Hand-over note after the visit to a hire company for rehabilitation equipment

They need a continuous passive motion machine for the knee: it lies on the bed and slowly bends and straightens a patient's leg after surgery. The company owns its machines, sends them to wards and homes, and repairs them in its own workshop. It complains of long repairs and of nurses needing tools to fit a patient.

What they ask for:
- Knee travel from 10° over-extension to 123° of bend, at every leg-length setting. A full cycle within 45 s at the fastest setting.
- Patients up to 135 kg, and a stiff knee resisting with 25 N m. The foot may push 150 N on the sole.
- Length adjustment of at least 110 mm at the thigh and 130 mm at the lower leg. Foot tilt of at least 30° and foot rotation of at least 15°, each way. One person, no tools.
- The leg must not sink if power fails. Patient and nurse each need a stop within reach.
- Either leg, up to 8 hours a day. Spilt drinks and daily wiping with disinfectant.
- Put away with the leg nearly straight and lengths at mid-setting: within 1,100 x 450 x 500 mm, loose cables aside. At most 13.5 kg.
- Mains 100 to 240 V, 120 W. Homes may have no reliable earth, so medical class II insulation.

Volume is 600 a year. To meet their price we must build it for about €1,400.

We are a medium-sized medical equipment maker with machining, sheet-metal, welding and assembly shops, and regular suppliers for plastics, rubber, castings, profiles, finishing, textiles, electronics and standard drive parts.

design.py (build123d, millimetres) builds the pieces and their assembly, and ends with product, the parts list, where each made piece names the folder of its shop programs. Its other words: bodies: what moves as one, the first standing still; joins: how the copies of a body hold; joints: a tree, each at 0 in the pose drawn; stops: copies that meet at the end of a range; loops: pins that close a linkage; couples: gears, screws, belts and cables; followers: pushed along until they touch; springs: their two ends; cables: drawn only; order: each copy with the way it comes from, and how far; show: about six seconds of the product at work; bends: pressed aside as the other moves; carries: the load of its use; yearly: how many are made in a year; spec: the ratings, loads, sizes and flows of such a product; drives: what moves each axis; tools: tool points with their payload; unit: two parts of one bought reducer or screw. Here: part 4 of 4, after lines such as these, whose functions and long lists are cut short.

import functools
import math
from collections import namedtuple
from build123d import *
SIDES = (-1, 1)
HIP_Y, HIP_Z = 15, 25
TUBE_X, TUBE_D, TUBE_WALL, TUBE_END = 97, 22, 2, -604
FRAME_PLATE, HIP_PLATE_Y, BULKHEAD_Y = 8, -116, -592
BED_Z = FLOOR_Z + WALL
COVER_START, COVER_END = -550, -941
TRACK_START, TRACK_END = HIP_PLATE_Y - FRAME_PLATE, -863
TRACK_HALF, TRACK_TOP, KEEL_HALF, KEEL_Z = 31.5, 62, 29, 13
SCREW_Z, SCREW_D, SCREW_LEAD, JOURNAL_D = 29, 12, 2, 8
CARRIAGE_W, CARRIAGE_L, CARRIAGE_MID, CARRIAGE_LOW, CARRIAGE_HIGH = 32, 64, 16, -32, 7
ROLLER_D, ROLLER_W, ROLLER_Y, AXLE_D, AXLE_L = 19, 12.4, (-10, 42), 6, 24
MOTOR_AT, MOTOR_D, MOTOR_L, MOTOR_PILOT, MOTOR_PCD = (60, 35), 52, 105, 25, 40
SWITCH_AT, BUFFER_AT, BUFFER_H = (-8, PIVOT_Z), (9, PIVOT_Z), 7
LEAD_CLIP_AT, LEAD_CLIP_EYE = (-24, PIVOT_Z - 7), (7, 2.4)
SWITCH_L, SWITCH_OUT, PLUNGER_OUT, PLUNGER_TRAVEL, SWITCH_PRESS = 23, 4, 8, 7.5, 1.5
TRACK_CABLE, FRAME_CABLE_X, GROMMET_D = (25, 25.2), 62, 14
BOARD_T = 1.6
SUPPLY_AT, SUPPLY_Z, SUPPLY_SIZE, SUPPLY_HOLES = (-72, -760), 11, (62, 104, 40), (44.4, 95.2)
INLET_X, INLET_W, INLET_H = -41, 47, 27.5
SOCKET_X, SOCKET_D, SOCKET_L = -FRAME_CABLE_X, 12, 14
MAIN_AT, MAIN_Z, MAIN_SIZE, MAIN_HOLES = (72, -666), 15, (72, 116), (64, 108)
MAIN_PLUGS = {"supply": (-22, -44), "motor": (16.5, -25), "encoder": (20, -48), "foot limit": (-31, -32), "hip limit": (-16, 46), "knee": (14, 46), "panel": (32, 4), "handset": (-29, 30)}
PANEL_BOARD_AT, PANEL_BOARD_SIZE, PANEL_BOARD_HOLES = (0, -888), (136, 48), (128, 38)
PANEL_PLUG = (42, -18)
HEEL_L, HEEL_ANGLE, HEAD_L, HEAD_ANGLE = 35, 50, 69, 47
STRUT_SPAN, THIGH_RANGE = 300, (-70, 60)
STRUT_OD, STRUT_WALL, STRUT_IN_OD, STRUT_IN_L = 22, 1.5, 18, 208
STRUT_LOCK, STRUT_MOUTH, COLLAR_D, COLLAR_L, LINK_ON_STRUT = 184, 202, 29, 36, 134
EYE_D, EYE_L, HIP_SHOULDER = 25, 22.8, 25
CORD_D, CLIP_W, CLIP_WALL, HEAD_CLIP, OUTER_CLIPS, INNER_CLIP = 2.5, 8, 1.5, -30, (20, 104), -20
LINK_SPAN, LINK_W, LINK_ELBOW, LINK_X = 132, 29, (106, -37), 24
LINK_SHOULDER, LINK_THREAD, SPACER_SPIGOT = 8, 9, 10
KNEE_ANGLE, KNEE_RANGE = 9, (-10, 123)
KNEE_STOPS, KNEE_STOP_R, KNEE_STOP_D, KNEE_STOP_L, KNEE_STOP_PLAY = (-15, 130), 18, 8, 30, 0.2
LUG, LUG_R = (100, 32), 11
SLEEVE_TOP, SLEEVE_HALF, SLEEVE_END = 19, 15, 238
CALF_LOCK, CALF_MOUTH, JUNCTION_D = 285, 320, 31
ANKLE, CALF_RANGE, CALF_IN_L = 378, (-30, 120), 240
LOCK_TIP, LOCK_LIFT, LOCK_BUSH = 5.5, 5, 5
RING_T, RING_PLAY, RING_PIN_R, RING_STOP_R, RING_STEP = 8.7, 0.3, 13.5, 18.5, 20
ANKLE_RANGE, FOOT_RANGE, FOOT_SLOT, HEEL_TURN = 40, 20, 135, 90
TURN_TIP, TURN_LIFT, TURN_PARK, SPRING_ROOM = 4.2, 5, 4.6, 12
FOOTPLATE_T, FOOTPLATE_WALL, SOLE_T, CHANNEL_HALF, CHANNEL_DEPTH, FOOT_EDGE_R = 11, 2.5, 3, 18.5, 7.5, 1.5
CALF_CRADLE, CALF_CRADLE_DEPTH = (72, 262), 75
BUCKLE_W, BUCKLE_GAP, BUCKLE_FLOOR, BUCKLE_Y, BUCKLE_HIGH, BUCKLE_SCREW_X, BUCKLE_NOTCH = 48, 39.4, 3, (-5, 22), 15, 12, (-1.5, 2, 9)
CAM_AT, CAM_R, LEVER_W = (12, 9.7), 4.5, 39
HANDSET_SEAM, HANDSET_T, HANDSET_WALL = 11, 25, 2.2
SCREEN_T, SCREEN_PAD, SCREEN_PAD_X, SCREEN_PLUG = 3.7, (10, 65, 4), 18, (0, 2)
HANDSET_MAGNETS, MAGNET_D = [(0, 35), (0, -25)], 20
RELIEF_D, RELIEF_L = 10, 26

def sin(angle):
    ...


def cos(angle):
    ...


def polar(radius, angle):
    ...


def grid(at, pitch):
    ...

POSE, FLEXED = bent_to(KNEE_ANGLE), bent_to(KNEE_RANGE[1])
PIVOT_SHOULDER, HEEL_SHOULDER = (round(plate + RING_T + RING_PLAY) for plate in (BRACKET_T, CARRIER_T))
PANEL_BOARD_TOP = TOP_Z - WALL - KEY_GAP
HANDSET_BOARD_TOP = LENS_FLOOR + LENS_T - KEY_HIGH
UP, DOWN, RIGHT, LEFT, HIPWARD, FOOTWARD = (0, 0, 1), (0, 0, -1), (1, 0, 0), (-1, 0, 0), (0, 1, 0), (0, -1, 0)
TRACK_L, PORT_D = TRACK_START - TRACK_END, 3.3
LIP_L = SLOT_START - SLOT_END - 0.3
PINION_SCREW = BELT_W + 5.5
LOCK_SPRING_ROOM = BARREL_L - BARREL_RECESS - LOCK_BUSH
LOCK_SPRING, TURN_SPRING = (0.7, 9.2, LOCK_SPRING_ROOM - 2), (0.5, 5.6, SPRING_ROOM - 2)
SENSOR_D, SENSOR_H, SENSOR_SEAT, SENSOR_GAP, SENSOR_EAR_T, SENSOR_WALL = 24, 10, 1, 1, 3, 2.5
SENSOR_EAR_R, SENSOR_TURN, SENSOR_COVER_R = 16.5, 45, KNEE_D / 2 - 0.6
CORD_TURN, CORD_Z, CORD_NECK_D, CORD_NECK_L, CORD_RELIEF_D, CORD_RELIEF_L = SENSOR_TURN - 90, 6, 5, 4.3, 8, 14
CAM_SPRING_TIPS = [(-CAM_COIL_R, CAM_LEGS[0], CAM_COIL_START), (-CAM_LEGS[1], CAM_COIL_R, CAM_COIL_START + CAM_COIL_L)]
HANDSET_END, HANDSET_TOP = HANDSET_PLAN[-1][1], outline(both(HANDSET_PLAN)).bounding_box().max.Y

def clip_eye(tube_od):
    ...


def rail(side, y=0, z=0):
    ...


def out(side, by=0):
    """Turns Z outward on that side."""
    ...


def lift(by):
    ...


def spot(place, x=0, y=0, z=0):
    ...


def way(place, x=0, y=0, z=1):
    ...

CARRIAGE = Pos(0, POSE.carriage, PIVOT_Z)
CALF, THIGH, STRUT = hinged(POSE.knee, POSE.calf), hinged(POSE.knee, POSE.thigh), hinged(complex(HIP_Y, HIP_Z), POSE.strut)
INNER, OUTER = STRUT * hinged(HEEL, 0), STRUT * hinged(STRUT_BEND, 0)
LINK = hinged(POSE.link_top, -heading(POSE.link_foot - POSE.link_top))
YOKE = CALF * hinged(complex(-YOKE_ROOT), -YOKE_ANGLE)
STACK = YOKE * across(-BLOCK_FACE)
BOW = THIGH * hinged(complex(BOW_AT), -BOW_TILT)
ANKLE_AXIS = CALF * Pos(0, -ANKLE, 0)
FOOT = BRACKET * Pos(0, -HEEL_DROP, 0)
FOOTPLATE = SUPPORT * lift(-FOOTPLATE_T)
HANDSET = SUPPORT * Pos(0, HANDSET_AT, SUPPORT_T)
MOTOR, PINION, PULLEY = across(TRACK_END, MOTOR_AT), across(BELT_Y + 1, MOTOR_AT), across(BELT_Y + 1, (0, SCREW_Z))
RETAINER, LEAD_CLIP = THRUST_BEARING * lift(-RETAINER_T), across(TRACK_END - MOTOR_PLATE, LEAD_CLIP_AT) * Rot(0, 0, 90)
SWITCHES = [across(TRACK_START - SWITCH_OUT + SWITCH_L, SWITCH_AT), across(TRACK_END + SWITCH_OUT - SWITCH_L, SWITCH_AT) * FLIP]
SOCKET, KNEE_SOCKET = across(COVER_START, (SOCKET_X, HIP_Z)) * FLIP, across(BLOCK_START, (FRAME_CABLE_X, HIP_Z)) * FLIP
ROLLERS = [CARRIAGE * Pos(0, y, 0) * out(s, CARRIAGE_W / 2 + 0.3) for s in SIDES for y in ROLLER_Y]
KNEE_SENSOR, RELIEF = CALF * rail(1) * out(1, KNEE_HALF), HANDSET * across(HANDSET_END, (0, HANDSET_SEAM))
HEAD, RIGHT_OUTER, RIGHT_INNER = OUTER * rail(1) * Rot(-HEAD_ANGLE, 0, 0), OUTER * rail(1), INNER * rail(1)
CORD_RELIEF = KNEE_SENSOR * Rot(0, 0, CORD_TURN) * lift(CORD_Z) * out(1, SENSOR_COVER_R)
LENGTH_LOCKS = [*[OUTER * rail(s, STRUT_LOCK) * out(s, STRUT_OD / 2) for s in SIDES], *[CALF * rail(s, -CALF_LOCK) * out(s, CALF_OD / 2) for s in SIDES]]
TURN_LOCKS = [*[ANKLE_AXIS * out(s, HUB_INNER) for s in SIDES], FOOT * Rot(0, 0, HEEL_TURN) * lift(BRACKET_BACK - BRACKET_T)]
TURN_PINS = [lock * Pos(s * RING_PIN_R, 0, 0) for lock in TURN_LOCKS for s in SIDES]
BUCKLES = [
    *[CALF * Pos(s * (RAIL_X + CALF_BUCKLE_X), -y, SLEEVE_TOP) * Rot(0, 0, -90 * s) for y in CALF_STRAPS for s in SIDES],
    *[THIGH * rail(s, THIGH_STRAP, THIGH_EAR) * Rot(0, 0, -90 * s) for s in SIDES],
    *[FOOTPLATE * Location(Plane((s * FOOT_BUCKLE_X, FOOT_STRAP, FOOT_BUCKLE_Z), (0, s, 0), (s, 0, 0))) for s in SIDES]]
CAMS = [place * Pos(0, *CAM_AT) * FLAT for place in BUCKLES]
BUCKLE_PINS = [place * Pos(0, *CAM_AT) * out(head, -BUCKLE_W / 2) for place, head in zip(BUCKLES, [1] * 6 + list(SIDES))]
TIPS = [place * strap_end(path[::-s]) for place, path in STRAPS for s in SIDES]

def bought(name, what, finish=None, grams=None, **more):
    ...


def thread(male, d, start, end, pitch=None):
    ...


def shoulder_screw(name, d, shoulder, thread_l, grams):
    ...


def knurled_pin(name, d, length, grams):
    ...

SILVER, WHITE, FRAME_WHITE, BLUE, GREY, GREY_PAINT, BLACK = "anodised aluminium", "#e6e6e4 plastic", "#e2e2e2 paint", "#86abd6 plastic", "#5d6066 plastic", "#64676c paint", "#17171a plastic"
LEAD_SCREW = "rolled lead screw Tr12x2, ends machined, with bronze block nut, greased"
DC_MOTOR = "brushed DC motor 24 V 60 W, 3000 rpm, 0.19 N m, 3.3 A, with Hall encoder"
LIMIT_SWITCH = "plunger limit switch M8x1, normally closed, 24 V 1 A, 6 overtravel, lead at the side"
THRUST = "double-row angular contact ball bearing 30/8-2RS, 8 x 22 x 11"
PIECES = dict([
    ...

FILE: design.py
    bought("Shell screw", "TAPPING 3.5x16"), bought("Knee screw", "TAPPING 3.5x25"), bought("Main board screw", "TAPPING 2.9x9.5"),
    bought("Panel board screw", "TAPPING 2.2x6.5"), bought("Handset screw", "TAPPING 2.2x9.5"), bought("Set screw", "ISO4026 M3x5"),
    bought("Lock nut", "ISO7040 M8"), bought("Switch nut", "ISO4035 M8x1"), bought("Buckle nut", "ISO4032 M3"), bought("Link washer", "ISO7089 M8"), bought("Carrier washer", "ISO7089 M4"), bought("Sole insert", "INSERT M3x4"), bought("Lug clip", "DIN6799 6"),
    bought("Roller axle", "ISO2338 6x24"), bought("Blade pin", "ISO2338 8x32"), bought("Knee stop", "ISO2338 8x30"), bought("Track pin", "ISO2338 3x10"),
    bought("Ankle stop", "ISO2338 4x12"), bought("Heel stop", "ISO2338 4x10"), bought("Knee key", "ISO2338 2x6"),
    knurled_pin("Lock pin", 5, 32, 4.9), knurled_pin("Ankle pin", 3, 45, 2.5), knurled_pin("Heel pin", 3, 26, 1.4),
    bought("Buckle pin", f"round head pin 3 x {BUCKLE_W}, knurled under the head", "stainless steel", 2.9, material="stainless steel 304"),
    bought("Knee magnet", "NdFeB block magnet 5 x 4 x 2.5, magnetised along its length, north end marked", "nickel", 0.4),
    bought("Hip foot", f"rubber saddle foot for a {TUBE_D} mm tube, 14 high", "black rubber", 8, material="rubber EPDM"),
    bought("Handset magnet", f"MAGNET {MAGNET_D}x3"), bought("Rubber foot", "FOOT 20x4"), bought("Buffer", f"FOOT 10x{BUFFER_H}"),
    bought("Idle inner ring", "BEARING 608"), bought("Idle outer ring", "BEARING 608"), bought("Journal clip", "DIN6799 6"),
    bought("Thrust inner ring", THRUST, "steel", 6), bought("Thrust outer ring", THRUST, "steel", 14),
    shoulder_screw("Hip screw", 10, HIP_SHOULDER, 13, 30), shoulder_screw("Pivot screw", 8, PIVOT_SHOULDER, 11, 12), shoulder_screw("Link screw", 8, LINK_SHOULDER, LINK_THREAD, 8),
    shoulder_screw("Heel pivot screw", 8, HEEL_SHOULDER, 11, 13),
    bought("Lug pin", "clevis pin 8 x 26 with groove", "stainless steel", 12, material="stainless steel 304"),
    bought("Bush", "polymer sleeve bearing 8 x 10 x 6", "#d9c878 plastic", 0.3, material="acetal (POM)"),
    bought("Hip bush", "polymer flange bearing 10 x 12 x 10", "#55575a plastic", 0.7, material="acetal (POM)"),
    bought("Grommet", "rubber cable bush for a 14 mm hole", "black rubber", 0.7, material="rubber EPDM"),
    *[bought(name, f"snap-on cord clip for a {d} mm tube", GREY, 1, material="PA6", flexible=True) for name, d in (("Outer cord clip", STRUT_OD), ("Inner cord clip", STRUT_IN_OD))],
    bought("Lead clip", "P-clip for a 3 mm cable", "white plastic", 0.2, material="PA6"),
    bought("Screen pad", "double-sided foam tape 10 x 65 x 4", "black rubber", 0.3, material="foam"),
    bought("Stack washer", "heavy washer DIN 7349, 6.4 x 17 x 3", "blackened steel", 4.6, material="steel C45"),
    bought("Lead screw", LEAD_SCREW, "steel", 570, material="steel C45", threads=[thread(True, 8, (0, 0, TRACK_L + 43), (0, 0, TRACK_L + 29))]),
    bought("Lead nut", LEAD_SCREW, "bronze", 85, material="phosphor bronze"),
    bought("Motor", DC_MOTOR, "dark grey paint", 760, threads=[thread(False, 4, (*at, 0), (*at, -8)) for at in (polar(MOTOR_PCD / 2, a) for a in range(45, 360, 90))]),
    bought("Motor shaft", DC_MOTOR, "steel", 290),
    bought("Pulley", "timing pulley HTD 3M, 40 teeth, 8 mm D bore", "aluminium", 32),
    bought("Pinion", "timing pulley HTD 3M, 14 teeth, 6 mm D bore", "aluminium", 7, threads=[thread(False, 3, (0, 8.4, PINION_SCREW), (0, 3, PINION_SCREW))]),
    bought("Belt", "timing belt HTD 204-3M-9", "black rubber", 5, material="rubber CR"),
    bought("Limit switch", LIMIT_SWITCH, "stainless steel", 6, threads=[thread(True, 8, (0, 0, 4), (0, 0, SWITCH_L), 1)]), bought("Switch plunger", LIMIT_SWITCH, "stainless steel", 0.4),
    bought("Power supply", "enclosed medical power supply, class II, 100-240 V to 24 V 5 A 120 W", "aluminium", 260,
           threads=[thread(False, 3, (*at, 0), (*at, 6)) for at in grid((0, 0), SUPPLY_HOLES)]),
    bought("Mains inlet", "IEC 60320 C18 inlet with switch and two fuses T2A, 250 V", BLACK, 35),
    bought("Handset socket", "push-pull panel socket, 6 poles", GREY, 6), bought("Handset plug", "push-pull cable plug, 6 poles", WHITE, 8),
    bought("Sensor socket", "push-pull panel socket, 5 poles", GREY, 6), bought("Sensor plug", "push-pull cable plug, 5 poles", GREY, 8),
    bought("Digit display", "LED display, three digits, 14 mm, green, pin rows 15.24 apart", "#222c20 plastic", 7),
    bought("Touchscreen", "2.8 inch TFT panel 3.3 V with resistive touch, 50 x 69 x 3.7, 18-way flex", "#7d7686 plastic", 22),
    # Both channels are programmed to 1 V at a straight knee, where the magnet's north lies 135 degrees from the cord
    bought("Knee sensor", "programmable magnetic angle sensor 5 V, 12 bit, two channels of 25 mV a degree, with flange and coiled cord", BLACK, 10),
    bought("Cord relief", "flex relief for a 2.5 mm cord, moulded on", "#5d6066 rubber", 0.5, material="TPU"),
    bought("Cable relief", "cable flex relief for 4.5 mm cable", "#e4e0d8 rubber", 2, material="TPU"),
])


def copies(name, *numbers):
    return [f"{name}-{n}" for n in numbers]


def every(name, count):
    return copies(name, *range(1, count + 1))


def one(*names):
    return [f"{name}-1" for name in names]


def each(n, *names):
    return [f"{name}-{n}" for name in names]


def pair(name, n):
    return copies(name, 2 * n - 1, 2 * n)


HANDS = [(1, -1, "left"), (2, 1, "right")]
LIMITS = ["hip limit", "foot limit"]
LENGTH_LOCK_NAMES = ["left thigh lock", "right thigh lock", "left calf lock", "right calf lock"]
TURN_LOCK_NAMES = ["left ankle lock", "right ankle lock", "heel lock"]
TURN_KNOB_NAMES = ["left ankle knob", "right ankle knob", "heel knob"]
OUTER_SHELLS = ["Outer knee shell-1", "Sensor shell-1"]
TURN_PIN_COPIES = [pair("Ankle pin", 1), pair("Ankle pin", 2), pair("Heel pin", 1)]
STRAP_COPIES = ["Calf strap-1", "Calf strap-2", "Thigh strap-1", "Foot strap-1"]
STRAP_BODIES = ["calf", "calf", "thigh", "foot"]


def strap_set(k):
    """A strap with its tips and both its buckles."""
    return [STRAP_COPIES[k - 1], *pair("Strap tip", k), *pair("Buckle", k), *pair("Buckle pin", k), *pair("Buckle spring", k), *pair("Buckle screw", 2 * k - 1), *pair("Buckle screw", 2 * k)]


BODIES = {
    "base": one("Cover tub"),
    "screw": one("Lead screw", "Pulley", "Lock nut", "Idle inner ring", "Journal clip", "Thrust inner ring"),
    "rotor": one("Motor shaft", "Pinion", "Set screw"),
    "carriage": [*one("Carriage", "Lead nut", "Blade pin"), *every("Roller axle", 4)],
    **{f"roller {n}": [f"Roller-{n}"] for n in range(1, 5)},
    **{name: [f"Switch plunger-{n}"] for n, name in enumerate(LIMITS, 1)},
    "calf": [*one("Yoke", "Yoke block", "Yoke pad", "Blade plate", "Blade", "Left junction", "Right junction", "Left calf sleeve", "Right calf sleeve", "Sensor cover", "Knee sensor", "Cord relief", "Calf cradle"),
             *[copy for n in (1, 2) for copy in each(n, "Calf tube", "Calf liner", "Inner knee shell", "Knee stop", "Sensor screw", "Yoke screw", "Stack washer", "Stack screw")], *OUTER_SHELLS,
             *every("Knee screw", 4), *every("Bush", 3), *pair("Hollow screw", 2), *pair("Guide screw", 2), *pair("Lock spring", 2), *strap_set(1), *strap_set(2)],
    "thigh": [*one("Thigh bow", "Thigh cradle", "Knee magnet"), *every("Bow screw", 4), *strap_set(3),
              *[copy for n in (1, 2) for copy in each(n, "Thigh plate", "Knee pin", "Knee key", "Link spacer", "Link washer", "Link screw")]],
    "inner struts": [*one("Left inner strut", "Right inner strut", "Inner cord clip"), *every("Hip bush", 4), *[copy for n in (1, 2) for copy in each(n, "Strut eye", "Strut heel", "Strut slider")]],
    "outer struts": [*every("Outer cord clip", 3), *pair("Link washer", 2), *pair("Link screw", 2),
                     *[copy for n in (1, 2) for copy in each(n, "Outer strut", "Strut head", "Link boss", "Strut collar", "Strut liner", "Lug pin", "Lug clip", "Hollow screw", "Guide screw", "Lock spring")]],
    "links": [*every("Link", 2), *copies("Bush", 4, 5, 6, 7)],
    "ankle slide": [*every("Turn spring", 4), *[copy for n in (1, 2) for copy in each(n, "Inner calf tube", "Calf slider", "Ankle hub", "Ankle stop", "Pivot screw")]],
    "heel": [*one("Heel bracket", "Heel lock", "Heel stop"), *every("Heel lock screw", 2), *every("Index ring", 2), *every("Ring screw", 4), "Heel pivot screw-1", *pair("Turn spring", 3)],
    "foot": [*one("Foot carrier", "Foot support", "Footplate", "Sole", "Handset back", "Handset front", "Lens", "Lens foil", "Handset board", "Touchscreen", "Cable relief"), *every("Screen pad", 2), *every("Dock stud", 2),
             "Index ring-3", *every("Heel ring screw", 2), *every("Carrier washer", 2), *every("Carrier screw", 2), *every("Support screw", 4), *every("Sole insert", 6), *strap_set(4), *every("Buckle nut", 4),
             *every("Cup screw", 2), *every("Sole screw", 2), *copies("Key", 4, 5, 6), "Start key-2", *every("Handset screw", 4), *every("Handset magnet", 2)],
    **{name: each(n, "Lock pin", "Lock collar", "Small knob") for n, name in enumerate(LENGTH_LOCK_NAMES, 1)},
    **{name: [f"Pin bridge-{n}", *TURN_PIN_COPIES[n - 1], *pair("Turn collar", n)] for n, name in enumerate(TURN_LOCK_NAMES, 1)},
    **{name: each(n, "Large knob", "Knob washer", "Knob screw") for n, name in enumerate(TURN_KNOB_NAMES, 1)},
    **{f"lever {n}": [f"Buckle lever-{n}"] for n in range(1, 9)},
}


def joined(how, host, *others):
    return [[other, host, how] for other in others]


JOINS = [
    *joined("press", "Lead screw-1", "Idle inner ring-1"), *joined("snap", "Lead screw-1", "Journal clip-1"),
    *joined("press", "Bulkhead-1", "Grommet-1"), *joined("press", "Hip plate-1", "Grommet-2", "Grommet-3"), *joined("press", "Track-1", *every("Track pin", 4)),
    *joined("clamp", "Strut head-2", "Outer cord clip-1"), *joined("clamp", "Outer strut-2", *copies("Outer cord clip", 2, 3)),
    *joined("clamp", "Right inner strut-1", "Inner cord clip-1"), *joined("snap", "Sensor socket-1", "Sensor plug-1"),
    *joined("glue", "Hip plate-1", "Buffer-1"), *joined("glue", "Motor plate-1", "Buffer-2"),
    *joined("glue", "Hip tub-1", *copies("Rubber foot", 1, 4)), *joined("glue", "Cover tub-1", *copies("Rubber foot", 2, 3, 5, 6)),
    *joined("glue", "Cover-1", "Panel-1"), *joined("glue", "Panel-1", "Panel foil-1"), *joined("solder", "Panel board-1", "Digit display-1"),
    *joined("press", "Carriage-1", "Blade pin-1", *every("Roller axle", 4)),
    *joined("weld", "Blade-1", "Blade plate-1"), *joined("press", "Blade-1", "Bush-1"), *joined("weld", "Yoke-1", "Yoke block-1"),
    *joined("glue", "Knee pin-2", "Knee magnet-1"),
    *joined("press", "Heel bracket-1", "Heel stop-1"), *joined("press", "Sole-1", *every("Sole insert", 6)),
    *joined("glue", "Handset back-1", *every("Handset magnet", 2)), *joined("magnet", "Foot support-1", *every("Handset magnet", 2)),
    *joined("glue", "Handset front-1", "Lens-1"), *joined("glue", "Lens-1", "Lens foil-1"), *joined("snap", "Handset socket-1", "Handset plug-1"),
    *joined("glue", "Handset board-1", *every("Screen pad", 2)), *joined("glue", "Touchscreen-1", *every("Screen pad", 2)),
    *joined("rests", "Calf cradle-1", *STRAP_COPIES[:2]), *joined("rests", "Thigh cradle-1", STRAP_COPIES[2])]
# Collars, junctions, sleeves and hubs are bonded in a jig that pins them by their holes while the glue sets
for n, s, hand in HANDS:
    inner, sleeve, junction = (f"{hand.title()} {name}-1" for name in ("inner strut", "calf sleeve", "junction"))
    JOINS += [
        *joined("weld", f"Side tube-{n}", "Hip plate-1", "Bulkhead-1", f"Hip stub-{n}"), *joined("glue", f"Side tube-{n}", f"Hip foot-{n}"), *joined("press", f"Hip screw-{n}", f"Hip cap-{n}"),
        *joined("weld", f"Strut heel-{n}", f"Strut eye-{n}", inner), *joined("press", f"Strut eye-{n}", *pair("Hip bush", n)), *joined("press", inner, f"Strut slider-{n}"),
        *joined("weld", f"Outer strut-{n}", *each(n, "Strut head", "Link boss")), *joined("glue", f"Outer strut-{n}", f"Strut collar-{n}"),
        *joined("press", f"Strut collar-{n}", f"Strut liner-{n}"), *joined("snap", f"Lug pin-{n}", f"Lug clip-{n}"),
        *joined("press", f"Link-{n}", *copies("Bush", 2 * n + 2, 2 * n + 3)), *joined("press", f"Knee pin-{n}", *each(n, "Thigh plate", "Knee key")), *joined("weld", f"Thigh plate-{n}", f"Link spacer-{n}"),
        *joined("glue", f"Calf tube-{n}", sleeve, junction), *joined("press", sleeve, f"Bush-{n + 1}"), *joined("press", junction, f"Calf liner-{n}"), *joined("glue", junction, "Yoke-1"),
        *joined("press", f"Inner calf tube-{n}", f"Calf slider-{n}"), *joined("glue", f"Inner calf tube-{n}", f"Ankle hub-{n}"), *joined("press", f"Ankle hub-{n}", f"Ankle stop-{n}")]
for n in range(1, 5):
    JOINS += joined("press", f"Lock pin-{n}", *each(n, "Lock collar", "Small knob"))
    JOINS += joined("sew", STRAP_COPIES[n - 1], *pair("Strap tip", n))
for n, pin in enumerate(sum(TURN_PIN_COPIES, []), 1):
    JOINS += joined("press", pin, f"Turn collar-{n}", f"Pin bridge-{(n + 1) // 2}")
JOINS += [[f"Buckle pin-{n}", f"Buckle-{n}", "press"] for n in range(1, 9)]


def joint(name, kind, on, moves, place, axis, span=None, **more):
    return {"name": name, "type": kind, "on": on, "moves": moves, "at": spot(place), "axis": way(place, *axis), **({"range": list(span)} if span else {}), **more}


# The hip switch ends flexion at every thigh length. Extension ends at the knee's own limit (11.5 degrees over, in the stop circuit), 3.4 of carriage before its stop pins (15 over);
# only at the longest thigh does the carriage get as far as the foot switch. Within that the controller stops it by the knee's angle.
STROKE = math.floor(FLEXED.carriage - POSE.carriage)
TRAVEL = [round(end - s * (SWITCH_OUT + PLUNGER_OUT - SWITCH_PRESS + CARRIAGE_L / 2) - POSE.carriage - CARRIAGE_MID, 1) for s, end in zip(SIDES, (TRACK_END, TRACK_START))]
LENGTH_LOCK_ON, TURN_LOCK_ON = ["outer struts", "outer struts", "calf", "calf"], ["ankle slide", "ankle slide", "heel"]
JOINTS = [
    joint("carriage", "slide", "base", "carriage", CARRIAGE, HIPWARD, TRAVEL, after={"thigh length": THIGH_RANGE[1]}),
    joint("screw", "hinge", "base", "screw", PULLEY, DOWN),
    joint("rotor", "hinge", "base", "rotor", PINION, DOWN),
    # The rollers idle on the track's shelves
    *[joint(f"roller {n}", "hinge", "carriage", f"roller {n}", place * lift(ROLLER_W / 2), UP) for n, place in enumerate(ROLLERS, 1)],
    *[joint(name, "slide", "base", name, place * lift(SWITCH_L), DOWN, (0, PLUNGER_TRAVEL)) for name, place in zip(LIMITS, SWITCHES)],
    joint("calf", "hinge", "carriage", "calf", CARRIAGE, RIGHT),
    joint("knee", "hinge", "calf", "thigh", CALF, LEFT, (KNEE_STOPS[0] - KNEE_ANGLE, KNEE_RANGE[1] - KNEE_ANGLE)),
    joint("hip", "hinge", "base", "inner struts", STRUT, LEFT),
    joint("thigh length", "slide", "inner struts", "outer struts", OUTER * Pos(0, STRUT_LOCK, 0), FOOTWARD, THIGH_RANGE,
          after={"carriage": 120, **{name: LOCK_LIFT for name in LENGTH_LOCK_NAMES[:2]}}, holds_by=["Lock pin-1", "Left inner strut-1"]),
    joint("link", "hinge", "thigh", "links", LINK, RIGHT),
    joint("calf length", "slide", "calf", "ankle slide", CALF * Pos(0, -CALF_LOCK, 0), FOOTWARD, CALF_RANGE,
          after={name: LOCK_LIFT for name in LENGTH_LOCK_NAMES[2:]}, holds_by=["Lock pin-3", "Inner calf tube-1"]),
    joint("ankle", "hinge", "ankle slide", "heel", ANKLE_AXIS, LEFT, (-ANKLE_RANGE, ANKLE_RANGE),
          after={name: TURN_LIFT for name in TURN_LOCK_NAMES[:2]}, holds_by=["Ankle pin-1", "Index ring-1"]),
    joint("foot rotation", "hinge", "heel", "foot", TURN_LOCKS[2], UP, (-FOOT_RANGE, FOOT_RANGE), after={TURN_LOCK_NAMES[2]: TURN_LIFT}, holds_by=["Heel pin-1", "Index ring-3"]),
    *[joint(name, "slide", on, name, lock, UP, (0, LOCK_LIFT)) for name, on, lock in zip(LENGTH_LOCK_NAMES, LENGTH_LOCK_ON, LENGTH_LOCKS)],
    *[joint(name, "slide", on, name, lock, UP, (0, TURN_LIFT)) for name, on, lock in zip(TURN_LOCK_NAMES, TURN_LOCK_ON, TURN_LOCKS)],
    *[joint(name, "hinge", on, name, lock, UP, after={on: TURN_LIFT}) for name, on, lock in zip(TURN_KNOB_NAMES, TURN_LOCK_NAMES, TURN_LOCKS)],
    *[joint(f"lever {n}", "hinge", STRAP_BODIES[(n - 1) // 2], f"lever {n}", place * Pos(0, *CAM_AT), RIGHT, (-25, 188), holds_by=[f"Buckle lever-{n}", STRAP_COPIES[(n - 1) // 2]]) for n, place in enumerate(BUCKLES, 1)],
]
LOOPS = [
    {"between": ["outer struts", "calf"], "at": spot(CALF, 0, -LUG[0], -LUG[1]), "axis": list(RIGHT)},
    {"between": ["links", "outer struts"], "at": spot(LINK, 0, LINK_SPAN), "axis": list(RIGHT)}]
SPRINGS = [
    *[{"copy": f"Lock spring-{n}", "from": [on, spot(lock, z=LOCK_SPRING_ROOM)], "to": [name, spot(lock, z=LOCK_SPRING_ROOM - LOCK_SPRING[2])]}
      for n, (name, on, lock) in enumerate(zip(LENGTH_LOCK_NAMES, LENGTH_LOCK_ON, LENGTH_LOCKS), 1)],
    *[{"copy": f"Turn spring-{n + 1}", "from": [TURN_LOCK_ON[n // 2], spot(pin, z=SPRING_ROOM)], "to": [TURN_LOCK_NAMES[n // 2], spot(pin, z=SPRING_ROOM - TURN_SPRING[2])]} for n, pin in enumerate(TURN_PINS)],
    *[{"copy": f"Buckle spring-{n}", "from": [STRAP_BODIES[(n - 1) // 2], spot(cam, *CAM_SPRING_TIPS[0])], "to": [f"lever {n}", spot(cam, *CAM_SPRING_TIPS[1])]} for n, cam in enumerate(CAMS, 1)]]


def cable(d, finish, *runs):
    """runs: a body and its points, body after body."""
    points = [(body, Vector(*point)) for body, *rest in runs for point in rest]
    legs = [Vector(), *[(b - a) * (b - a).length for (_, a), (_, b) in zip(points, points[1:])], Vector()]
    return {"d": d, "finish": finish, "through": [[body, [round(v, 2) for v in point], [round(v, 3) for v in (legs[k] + legs[k + 1]).normalized()]] for k, (body, point) in enumerate(points)]}


def at_plug(name, rise=0, x=0, y=0):
    return MAIN_AT[0] + MAIN_PLUGS[name][0] + x, MAIN_AT[1] + MAIN_PLUGS[name][1] + y, MAIN_Z + BOARD_T + 3 + rise


def coil(spine, radius, pitch):
    """Points a quarter turn apart, wound about a smooth line."""
    line = Edge.make_spline([Vector(*point) for point in spine])
    count, points = round(4 * line.length / pitch), []
    for k in range(count + 1):
        along = line.tangent_at(k / count)
        side = along.cross(Vector(UP)).normalized()
        points.append(line.position_at(k / count) + (side * cos(90 * k) + side.cross(along) * sin(90 * k)) * radius)
    return points


UNDER_TRACK, MOTOR_BACK = (BED_Z + KEEL_Z) / 2, TRACK_END + MOTOR_L
SUPPLY_ENDS = [(SUPPLY_AT[0], SUPPLY_AT[1] + s * (SUPPLY_SIZE[1] / 2 + 6), SUPPLY_Z + 14) for s in SIDES]
OUTER_EYE, INNER_EYE, CORD_COIL_Z = clip_eye(STRUT_OD), clip_eye(STRUT_IN_OD), -25
RIGHT_LUG, CORD_LOOP = CALF * rail(1, -LUG[0], -LUG[1]), [(26, 55, -3), (31, 22, 9), (28, 2, 9)]

# Rails: mains 100-240 V 1.6 A, by the fused inlet to the supply; 24 V 5 A from the supply to the main board; 5 V 1 A from the main board's converter;
# 3.3 V from a regulator on the handset board. Motor (3.3 A): H-bridge on the main board, behind the stop relay, by the motor cable. The screw locks itself: there is no holding brake.
# When the relay drops, its second pole shorts the motor through 1.5 ohms, and the carriage stands within 1.5 from its highest speed.
# The motor's current is measured in its lead, 2 N of thrust a count; the controller reverses at a limit that follows the knee's angle, 25 N m beyond the leg's weight.
# Encoder and both channels of the knee sensor: 5 V, to the controller's inputs by their own cables. Both limit switches, normally closed: a cable each.
# Stop keys on panel and handset: normally closed, in one loop through both their cables. A latch holds relay and bridge in; it drops, and stays out until it is armed anew,
# at an open loop, when the watchdog runs out, when the motor drives into an open limit switch or past the knee's limit on the sensor's second channel (set by a trimmer),
# and at a current that amplifiers derive from that channel without the controller: bending, 4.7 A at 10 degrees over, 2 A at 30 degrees, 1.4 A at 60, 1 A from 97 on. Straightening gets less
# up to 97 degrees, and from there more, 1.7 A at 123, to lift the leg back where a short thigh has passed upright.
# The knee sensor's cord leaves by a relief, and loops round the lug's pivot to a clip on the strut's head: 127 long, where the two are 107 apart at most.
CABLES = [
    cable(4.5, "white rubber", ("base", (INLET_X - 8, COVER_END + 30, HIP_Z), (INLET_X - 8, COVER_END + 45, HIP_Z), (SUPPLY_AT[0], -840, HIP_Z), SUPPLY_ENDS[0])),
    cable(4, "red rubber", ("base", SUPPLY_ENDS[1], (SUPPLY_AT[0], -692, 24), (-58, -676, 16), (-34, -678, UNDER_TRACK), (10, -728, UNDER_TRACK), (30, -738, UNDER_TRACK),
                            (38, -734, 22), at_plug("supply", 26, -6, -12), at_plug("supply", 20, 0, -2), at_plug("supply", 7))),
    cable(4, "black rubber", ("base", (MOTOR_AT[0] + 22, MOTOR_BACK, MOTOR_AT[1]), (MOTOR_AT[0] + 23, MOTOR_BACK + 20, MOTOR_AT[1] + 3), at_plug("motor", 28, 0, -14), at_plug("motor", 20, 0, -1), at_plug("motor", 7))),
    cable(2.5, "grey rubber", ("base", (MOTOR_AT[0], MOTOR_BACK + 16, MOTOR_AT[1] + 10), (MOTOR_AT[0] + 6, MOTOR_BACK + 28, MOTOR_AT[1] + 10), at_plug("encoder", 24, -8), at_plug("encoder", 10), at_plug("encoder"))),
    cable(2.8, "black rubber", ("base", spot(SWITCHES[1], -4, 0, 2), *[spot(LEAD_CLIP, LEAD_CLIP_EYE[0], s * CLIP_W / 2, LEAD_CLIP_EYE[1]) for s in SIDES],
                              (-37, TRACK_END - 12, 47), (-38, TRACK_END + 4, 40), (-35, -826, 20), (-25, -800, UNDER_TRACK), (22, -780, UNDER_TRACK), (32, -756, 14), (33, -730, 32), at_plug("foot limit", 18, -3, -10), at_plug("foot limit", 8), at_plug("foot limit"))),
    cable(2.8, "black rubber", ("base", spot(SWITCHES[0], -4, 0, 2), (-24, HIP_PLATE_Y + 9, 46), (-50, HIP_PLATE_Y + 9, 29), (-FRAME_CABLE_X, HIP_PLATE_Y - 4, HIP_Z), (-50, -138, HIP_Z),
                              *[(-TRACK_CABLE[0], y, TRACK_CABLE[1]) for y in (-162, -180, -585, -602)], (-34, -616, 20), (-28, -630, UNDER_TRACK), (16, -646, UNDER_TRACK), (30, -644, 11), (34, -634, 26),
                              at_plug("hip limit", 18, -8, -3), at_plug("hip limit", 8), at_plug("hip limit"))),
    cable(3.5, "grey rubber", ("base", (PANEL_BOARD_AT[0] + PANEL_PLUG[0], PANEL_BOARD_AT[1] + PANEL_PLUG[1], PANEL_BOARD_TOP - BOARD_T - 3), (50, -908, 44), (85, -905, 30), (100, -870, 30), (102, -740, 34),
                               at_plug("panel", 21, 0, -12), at_plug("panel", 10), at_plug("panel"))),
    cable(3.5, "grey rubber", ("base", (SOCKET_X, COVER_START - SOCKET_L, HIP_Z), (SOCKET_X, BULKHEAD_Y - 10, HIP_Z), (-50, -632, 15), (-28, -650, UNDER_TRACK), (16, -672, UNDER_TRACK), (31, -674, 11), (36, -664, 24),
                               at_plug("handset", 20, -3, -14), at_plug("handset", 10), at_plug("handset"))),
    cable(CORD_D, "grey rubber",
          ("calf", spot(CORD_RELIEF, z=SENSOR_D / 2 - SENSOR_COVER_R), spot(CORD_RELIEF, z=CORD_RELIEF_L), *[spot(RIGHT_LUG, *point) for point in CORD_LOOP]),
          ("outer struts", spot(HEAD, 19, 8 - HEAD_L, -7), *[spot(HEAD, -OUTER_EYE, HEAD_CLIP + s * CLIP_W / 2, 0) for s in SIDES], spot(HEAD, 14, -9, -5),
           spot(RIGHT_OUTER, 7, -3, -12), *[spot(RIGHT_OUTER, 0, y + s * CLIP_W, OUTER_EYE) for y in OUTER_CLIPS for s in SIDES]),
          ("inner struts", *coil([spot(RIGHT_INNER, 0, y, CORD_COIL_Z) for y in (OUTER_CLIPS[1] + 22 - STRUT_SPAN, INNER_CLIP - 22)], 7.5, 6),
           *[spot(RIGHT_INNER, 0, INNER_CLIP + s * CLIP_W, INNER_EYE) for s in SIDES], spot(RIGHT_INNER, -3, -2, -20), spot(RIGHT_INNER, -10, -2, -32)),
          ("base", (118, -38, 18), (115, -54, 32), (97, -60, 41), (74, -56, 32), (FRAME_CABLE_X, -66, HIP_Z), spot(KNEE_SOCKET, z=22))),
    cable(CORD_D, "black rubber", ("base", spot(KNEE_SOCKET, z=-SOCKET_L), (FRAME_CABLE_X, HIP_PLATE_Y - FRAME_PLATE, HIP_Z), (50, -140, HIP_Z), *[(TRACK_CABLE[0], y, TRACK_CABLE[1]) for y in (-162, -180, -585, -602)],
                                  (34, -609, TRACK_CABLE[1]), (46, -612, 34), at_plug("knee", 22, -14), at_plug("knee", 10), at_plug("knee"))),
    cable(1, "orange plastic", ("foot", *[spot(HANDSET, 0, SCREEN_PLUG[1] + y, HANDSET_BOARD_TOP + z) for y, z in ((-12, SCREEN_PAD[2] + 1), (-12, 2), (-8, 1), (0, 1))])),
    cable(4.5, "#e4e0d8 rubber",
          ("foot", spot(HANDSET, 0, HANDSET_END + 14, HANDSET_SEAM), spot(RELIEF, z=RELIEF_L), (-12, -693, 270), (-29, -709, 235)),
          ("base", (-65, -744, 175), (-125, -761, 125), (-186, -768, 85), (-230, -730, 65), *coil([(-234, -690, 60), (-226, -594, 60), (-194, -555, 60), (-159, -536, 58)], 7, 6),
           (-120, -512, 46), (-80, -498, 30), (SOCKET_X, -512, HIP_Z), spot(SOCKET, z=22))),
]


def put(what, towards=None, travel=40, **more):
    return {"put": [what] if isinstance(what, str) else list(what), **({"from": list(towards), "travel": travel} if towards else {}), **more}


def group(name, towards, travel, *steps, **more):
    """Builds a unit aside, then puts it on."""
    return [{"group": name, "steps": list(steps)}, put(f"@{name}", towards, travel, **more)]


def length_lock_steps(n):
    outward = way(LENGTH_LOCKS[n - 1])
    return [put(f"Guide screw-{n}", way(LENGTH_LOCKS[n - 1], *DOWN), 20), *group(f"lock pin {n}", outward, 50, put(f"Lock pin-{n}"), put(f"Lock collar-{n}", way(LENGTH_LOCKS[n - 1], *DOWN))),
            *[put(copy, outward) for copy in each(n, "Lock spring", "Hollow screw", "Small knob")]]


def turn_pin_steps(n):
    outward, inward = way(TURN_LOCKS[n - 1]), way(TURN_LOCKS[n - 1], *DOWN)
    pins = [step for k, pin in enumerate(TURN_PIN_COPIES[n - 1], 2 * n - 1) for step in group(f"turn pin {k}", inward, 60, put(pin), put(f"Turn collar-{k}", inward, 20))]
    knob = group(f"turn knob {n}", outward, 25, put(f"Large knob-{n}"), *[put(copy, inward, 15) for copy in each(n, "Pin bridge", "Knob washer", "Knob screw")])
    return [put(pair("Turn spring", n), inward, 30), *pins, *knob]


def buckle_steps(k):
    return [put(copy, way(BUCKLES[n - 1]), 25) for n in (2 * k - 1, 2 * k) for copy in (f"Buckle-{n}", pair("Buckle screw", n))]

def strap_steps(k):
    steps = [put(STRAP_COPIES[k - 1], in_place="threaded")]
    for n in (2 * k - 1, 2 * k):
        steps += [*group(f"cam {n}", way(BUCKLES[n - 1]), 25, put(f"Buckle lever-{n}"), put(f"Buckle spring-{n}", way(CAMS[n - 1], *DOWN), 15)),
                  put(f"Buckle pin-{n}", way(BUCKLE_PINS[n - 1]), 55), put(f"Strap tip-{n}", way(TIPS[n - 1], *HIPWARD), 20)]
    return steps


def strut_steps(n, s, hand):
    along, outward = way(STRUT, *FOOTWARD), (s, 0, 0)
    return [
        *group(f"{hand} strut", outward, 40,
               put(f"Strut heel-{n}"), put(f"Strut eye-{n}", outward), put(f"{hand.title()} inner strut-1", along),
               put(f"Hip bush-{2 * n - 1}", LEFT, 15), put(f"Hip bush-{2 * n}", RIGHT, 15), put(f"Strut liner-{n}", along, STRUT_IN_L), put(f"Strut slider-{n}", along, 20),
               *group(f"{hand} outer strut", along, STRUT_IN_L,
                      put(f"Outer strut-{n}"), put(f"Strut head-{n}", along), put(f"Link boss-{n}", outward), put(f"Strut collar-{n}", way(STRUT, *HIPWARD))),
               *length_lock_steps(n), *([put("Outer cord clip-1", outward, 25), put([*copies("Outer cord clip", 2, 3), "Inner cord clip-1"], way(STRUT, *DOWN), 25)] if s > 0 else [])),
        put(f"Hip screw-{n}", outward, 45), put(f"Hip cap-{n}", outward, 15)]


def rail_steps(n, s, hand):
    footward, hipward = way(CALF, *FOOTWARD), way(CALF, *HIPWARD)
    return [*group(f"{hand} rail", way(YOKE, *HIPWARD), 45,
                   put(f"Calf tube-{n}"), put(f"{hand.title()} junction-1", footward, 90), put(f"{hand.title()} calf sleeve-1", hipward, SLEEVE_END), put(f"Bush-{n + 1}", RIGHT, 15)),
            put(f"Yoke screw-{n}", (-s, 0, 0), 20)]


def knee_steps(n, s):
    outward, inward, shell = (s, 0, 0), (-s, 0, 0), OUTER_SHELLS[n - 1]
    sensor = [put(shell), put(one("Knee sensor", "Cord relief"), outward, 15), put("Sensor cover-1", outward, 20), put(every("Sensor screw", 2), inward, 20)]
    return [put(f"Inner knee shell-{n}", inward, 25),
            *group(f"thigh plate {n}", outward, 30, put(f"Thigh plate-{n}"), put(f"Link spacer-{n}", outward),
                   *group(f"knee pin {n}", outward, 40, put(f"Knee pin-{n}"), put(f"Knee key-{n}", way(THIGH, *HIPWARD), 10)), *([put("Knee magnet-1", outward, 10)] if s > 0 else [])),
            put(f"Knee stop-{n}", outward, 35), *(group("sensor", outward, 30, *sensor) if s > 0 else [put(shell, outward, 30)]), put(pair("Knee screw", n), inward, 35)]


def link_steps(n, s):
    outward = (s, 0, 0)
    return [*group(f"link {n}", outward, 20, put(f"Link-{n}"), put(copies("Bush", 2 * n + 2, 2 * n + 3), RIGHT, 15)),
            *[put(copies(name, n, n + 2), outward) for name in ("Link washer", "Link screw")]]


def hub_steps(n, s):
    outward, inward, hipward = (s, 0, 0), (-s, 0, 0), way(CALF, *HIPWARD)
    return [put(f"Index ring-{n}", outward, 20), put(pair("Ring screw", n), inward, 20),
            *group(f"ankle hub {n}", outward, 20, put(f"Ankle hub-{n}"), put(f"Ankle stop-{n}", inward, 15), *turn_pin_steps(n),
                   put(f"Inner calf tube-{n}", hipward), put(f"Calf liner-{n}", hipward, CALF_IN_L), put(f"Calf slider-{n}", hipward, 20)),
            put(f"Pivot screw-{n}", inward, 35)]


HEELWARD, SOLEWARD = way(FOOT), way(FOOT, *DOWN)
STACK_FASTENERS = ["Stack washer", "Stack screw"]
ORDER = [
    put("Hip plate-1"), put("Side tube-1", LEFT, 20), put("Side tube-2", RIGHT, 20), put("Bulkhead-1", FOOTWARD, 25), put("Hip stub-1", LEFT, 20), put("Hip stub-2", RIGHT, 20),
    put(each(1, "Limit switch", "Switch plunger"), HIPWARD, 30), put("Switch nut-1", HIPWARD, 15), put("Buffer-1", FOOTWARD, 15),
    put(every("Grommet", 3), FOOTWARD, 15), put(every("Hip foot", 2), DOWN, 15),
    *group("track", FOOTWARD, TRACK_L, put("Track-1"), put(pair("Track pin", 1), HIPWARD, 15), put(pair("Track pin", 2), FOOTWARD, 15), put("Lip-1", FOOTWARD, LIP_L + 5), put("Lip-2", FOOTWARD, LIP_L + 5)),
    put(every("Hip track screw", 4), HIPWARD, 25),
    *group("carriage", FOOTWARD, TRACK_L + 20,
           put("Carriage-1"),
           *group("blade", UP, 30, put("Blade-1"), put("Blade plate-1", way(STACK, *DOWN), 15), put("Bush-1", RIGHT, 15), put("Yoke pad-1", way(STACK, *DOWN), 15),
                  *group("yoke", way(STACK, *DOWN), 20, put("Yoke-1"), put("Yoke block-1", way(STACK), 20)), *[put(every(name, 2), way(STACK), 25) for name in STACK_FASTENERS]),
           put("Blade pin-1", RIGHT), put(every("Roller", 2), LEFT, 15), put(copies("Roller", 3, 4), RIGHT, 15), put(every("Roller axle", 2), LEFT, 30), put(copies("Roller axle", 3, 4), RIGHT, 30),
           put(one("Lead screw", "Lead nut"), DOWN, 30), put(one("Idle inner ring", "Idle outer ring"), HIPWARD, 15), put("Journal clip-1", LEFT, 15)),
    *group("motor plate", FOOTWARD, 60,
           put("Motor plate-1"), put(one("Thrust inner ring", "Thrust outer ring"), HIPWARD, 20), put("Bearing retainer-1", HIPWARD, 15), put(every("Retainer screw", 4), HIPWARD, 15),
           put("Lead clip-1", FOOTWARD, 10), put("Lead clip screw-1", FOOTWARD, 15),
           put(each(2, "Limit switch", "Switch plunger"), FOOTWARD, 30), put("Switch nut-2", HIPWARD, 15), put("Buffer-2", HIPWARD, 15), put(one("Motor", "Motor shaft"), HIPWARD, 45), put(every("Motor screw", 4), FOOTWARD, 30)),
    put(every("Foot track screw", 4), FOOTWARD, 35),
    *group("belt drive", FOOTWARD, 45, put("Belt-1"), put("Pinion-1", path=[[-30, 0, -3], [0, -30, 0]]), put("Pulley-1", HIPWARD, 25)),
    put("Set screw-1", UP, 15), put("Lock nut-1", FOOTWARD, 20),
    *group("cover tub", DOWN, 50,
           put("Cover tub-1"), put(copies("Rubber foot", 2, 3, 5, 6), DOWN, 10), put(one("Power supply", "Main board", "Mains inlet", "Handset socket"), UP, 30),
           put(every("Supply screw", 4), DOWN, 15), put(every("Main board screw", 4), UP, 20)),
    *group("hip tub", DOWN, 30, put("Hip tub-1"), put(copies("Rubber foot", 1, 4), DOWN, 10), put("Sensor socket-1", UP, 15)),
    put(every("Floor screw", 6), DOWN, 15), put("Hip block-1", UP, 55),
    *group("cover", UP, 55,
           put("Cover-1"), put("Panel-1", UP, 15), put("Panel foil-1", UP, 10), put([*every("Key", 3), "Start key-1"], DOWN, 50),
           *group("panel board", DOWN, 50, put("Panel board-1"), put("Digit display-1", UP, 10)), put(every("Panel board screw", 4), DOWN, 45),
           aside={copy: [0, 330, 0] for copy in [*BODIES["carriage"], *every("Roller", 4), *one("Blade", "Blade plate", "Bush", "Yoke", "Yoke block", "Yoke pad"),
                                                 *[copy for name in STACK_FASTENERS for copy in every(name, 2)]]}),
    put(every("Shell screw", 8), DOWN, 40),
    *strut_steps(*HANDS[0]), *strut_steps(*HANDS[1]),
    *rail_steps(*HANDS[0]), *rail_steps(*HANDS[1]),
    *[step for n, s, _ in HANDS for step in (put(f"Lug pin-{n}", (s, 0, 0), 35), put(f"Lug clip-{n}", way(CALF * out(-s), *LEFT), 15), *knee_steps(n, s))],
    put("Thigh bow-1", way(BOW, *HIPWARD), 70), put(every("Bow screw", 2), RIGHT, 15), put(copies("Bow screw", 3, 4), LEFT, 15),
    *link_steps(1, -1), *link_steps(2, 1),
    *buckle_steps(1), *buckle_steps(2), *buckle_steps(3), put("Calf cradle-1", UP, 100), *strap_steps(1), *strap_steps(2), put("Thigh cradle-1", UP, 100), *strap_steps(3),
    *group("foot unit", way(CALF, *FOOTWARD), CALF_IN_L,
           put("Heel bracket-1"), put("Heel stop-1", SOLEWARD, 15), put("Heel lock-1", HEELWARD, 15), put(every("Heel lock screw", 2), SOLEWARD, 20), *turn_pin_steps(3),
           *hub_steps(1, -1), *hub_steps(2, 1),
           *group("foot support", SOLEWARD, 20, put("Foot carrier-1"), put("Index ring-3", HEELWARD, 15), put(every("Heel ring screw", 2), SOLEWARD, 20),
                  put("Foot support-1", SOLEWARD, 15), *[put(every(name, 2), HEELWARD, 15) for name in ("Carrier washer", "Carrier screw", "Dock stud")]),
           put("Heel pivot screw-1", SOLEWARD, 35),
           *group("footplate", SOLEWARD, 20, put("Footplate-1"), put(every("Buckle nut", 4), SOLEWARD, 15), *buckle_steps(4),
                  *group("sole", SOLEWARD, 15, put("Sole-1"), put(every("Sole insert", 6), HEELWARD, 10)), put(every("Cup screw", 2), HEELWARD, 15)),
           put(every("Support screw", 4), HEELWARD, 15), put(every("Sole screw", 2), SOLEWARD, 25), *strap_steps(4)),
    *length_lock_steps(3), *length_lock_steps(4),
    *group("handset", HEELWARD, 30,
           put("Handset front-1"), put("Lens-1", HEELWARD, 10), put("Lens foil-1", HEELWARD, 10), put([*copies("Key", 4, 5, 6), "Start key-2"], SOLEWARD, 20),
           *group("handset board", SOLEWARD, 20, put("Handset board-1"), put(every("Screen pad", 2), HEELWARD, 10), put("Touchscreen-1", HEELWARD, 10)), put("Cable relief-1", SOLEWARD, 15),
           *group("handset back", SOLEWARD, 20, put("Handset back-1"), put(every("Handset magnet", 2), SOLEWARD, 10)), put(every("Handset screw", 4), SOLEWARD, 25)),
    put(one("Handset plug", "Sensor plug"), HIPWARD, 20),
]


def set_foot(angle):
    """Pulls and parks the three knobs one by one, turns ankle and foot, and lets the pins drop in."""
    def steps(*moves):
        return [{"move": move, "seconds": 0.1} for move in moves]

    locks = list(zip(TURN_LOCK_NAMES, TURN_KNOB_NAMES))
    park = [step for lock, knob in locks for step in steps({lock: TURN_LIFT}, {knob: 90})]
    release = [step for lock, knob in locks for step in steps({knob: 0}, {lock: 0})]
    return [*park, {"move": {"ankle": angle, "foot rotation": angle, "thigh length": 0}, "seconds": 0.5}, *release]


product = {
    "name": "Knee continuous passive motion machine",
    "yearly": 600,
    "pieces": PIECES,
    "bodies": BODIES,
    "joins": JOINS,
    "joints": JOINTS,
    "stops": [{"joint": "knee", "at": KNEE_STOPS[0] - KNEE_ANGLE, "between": each(n, "Knee stop", "Thigh plate")} for n in (1, 2)],
    "loops": LOOPS,
    "springs": SPRINGS,
    "couples": [
        {"follows": "screw", "drive": "carriage", "ratio": -360 / SCREW_LEAD, "between": ["Lead screw-1", "Lead nut-1"], "unit": True},
        {"follows": "rotor", "drive": "screw", "between": ["Pinion-1", "Pulley-1"], "belt": "Belt-1"}],
    "followers": [{"joint": name, "between": [f"Switch plunger-{n}", "Carriage-1"], "toward": -1} for n, name in enumerate(LIMITS, 1)],
    "bends": [[lip, "Blade-1"] for lip in every("Lip", 2)],
    # 0.19 N m x 40 / 14 on a lead of 2, at 36% in the nut and 95% in belt and bearings, gives 580 N, and 3000 rpm 35 mm/s; the cut falls from 820 N at 10 degrees over to 130 N in full flexion (260 N on the way back).
    # The heaviest leg and a stiff knee's 25 N m together ask 540 N with the leg straight, and 730 N for the moment at 10 degrees over
    "drives": [{"joint": "carriage", "by": ["Motor-1", "Motor shaft-1"], "rated": 550, "peak": 800, "speed": 35}],
    # Of a 135 kg patient's leg the frame bears 14 kg: shank and foot, and the knee's share of the thigh
    "tools": [{"on": "Calf cradle-1", "at": spot(CALF, 0, -sum(CALF_CRADLE) / 2, -CALF_CRADLE_DEPTH), "payload_kg": 14}],
    "order": ORDER,
    "cables": CABLES,
    "show": [*set_foot(RING_STEP), *[{"move": {"carriage": to, "thigh length": 0}, "seconds": 2.5} for to in (STROKE, 0)], *set_foot(0)],
    "carries": [{"on": ["Calf cradle-1"], "newtons": 85}, {"on": ["Thigh cradle-1"], "newtons": 110}],
    "spec": {"grams": 12000, "size": [970, 390, 430], "volts": 230, "watts": 120,
             "loads": [{"on": "Sole-1", "newtons": 150, "way": way(FOOT), "at": spot(FOOTPLATE, 0, 130, -SOLE_T)}],
             "work": [{"drive": "carriage", "by": "motor", "out": "knee", "travel": KNEE_RANGE[1] - KNEE_RANGE[0], "newtons": 25000, "rated": 550}]},
}
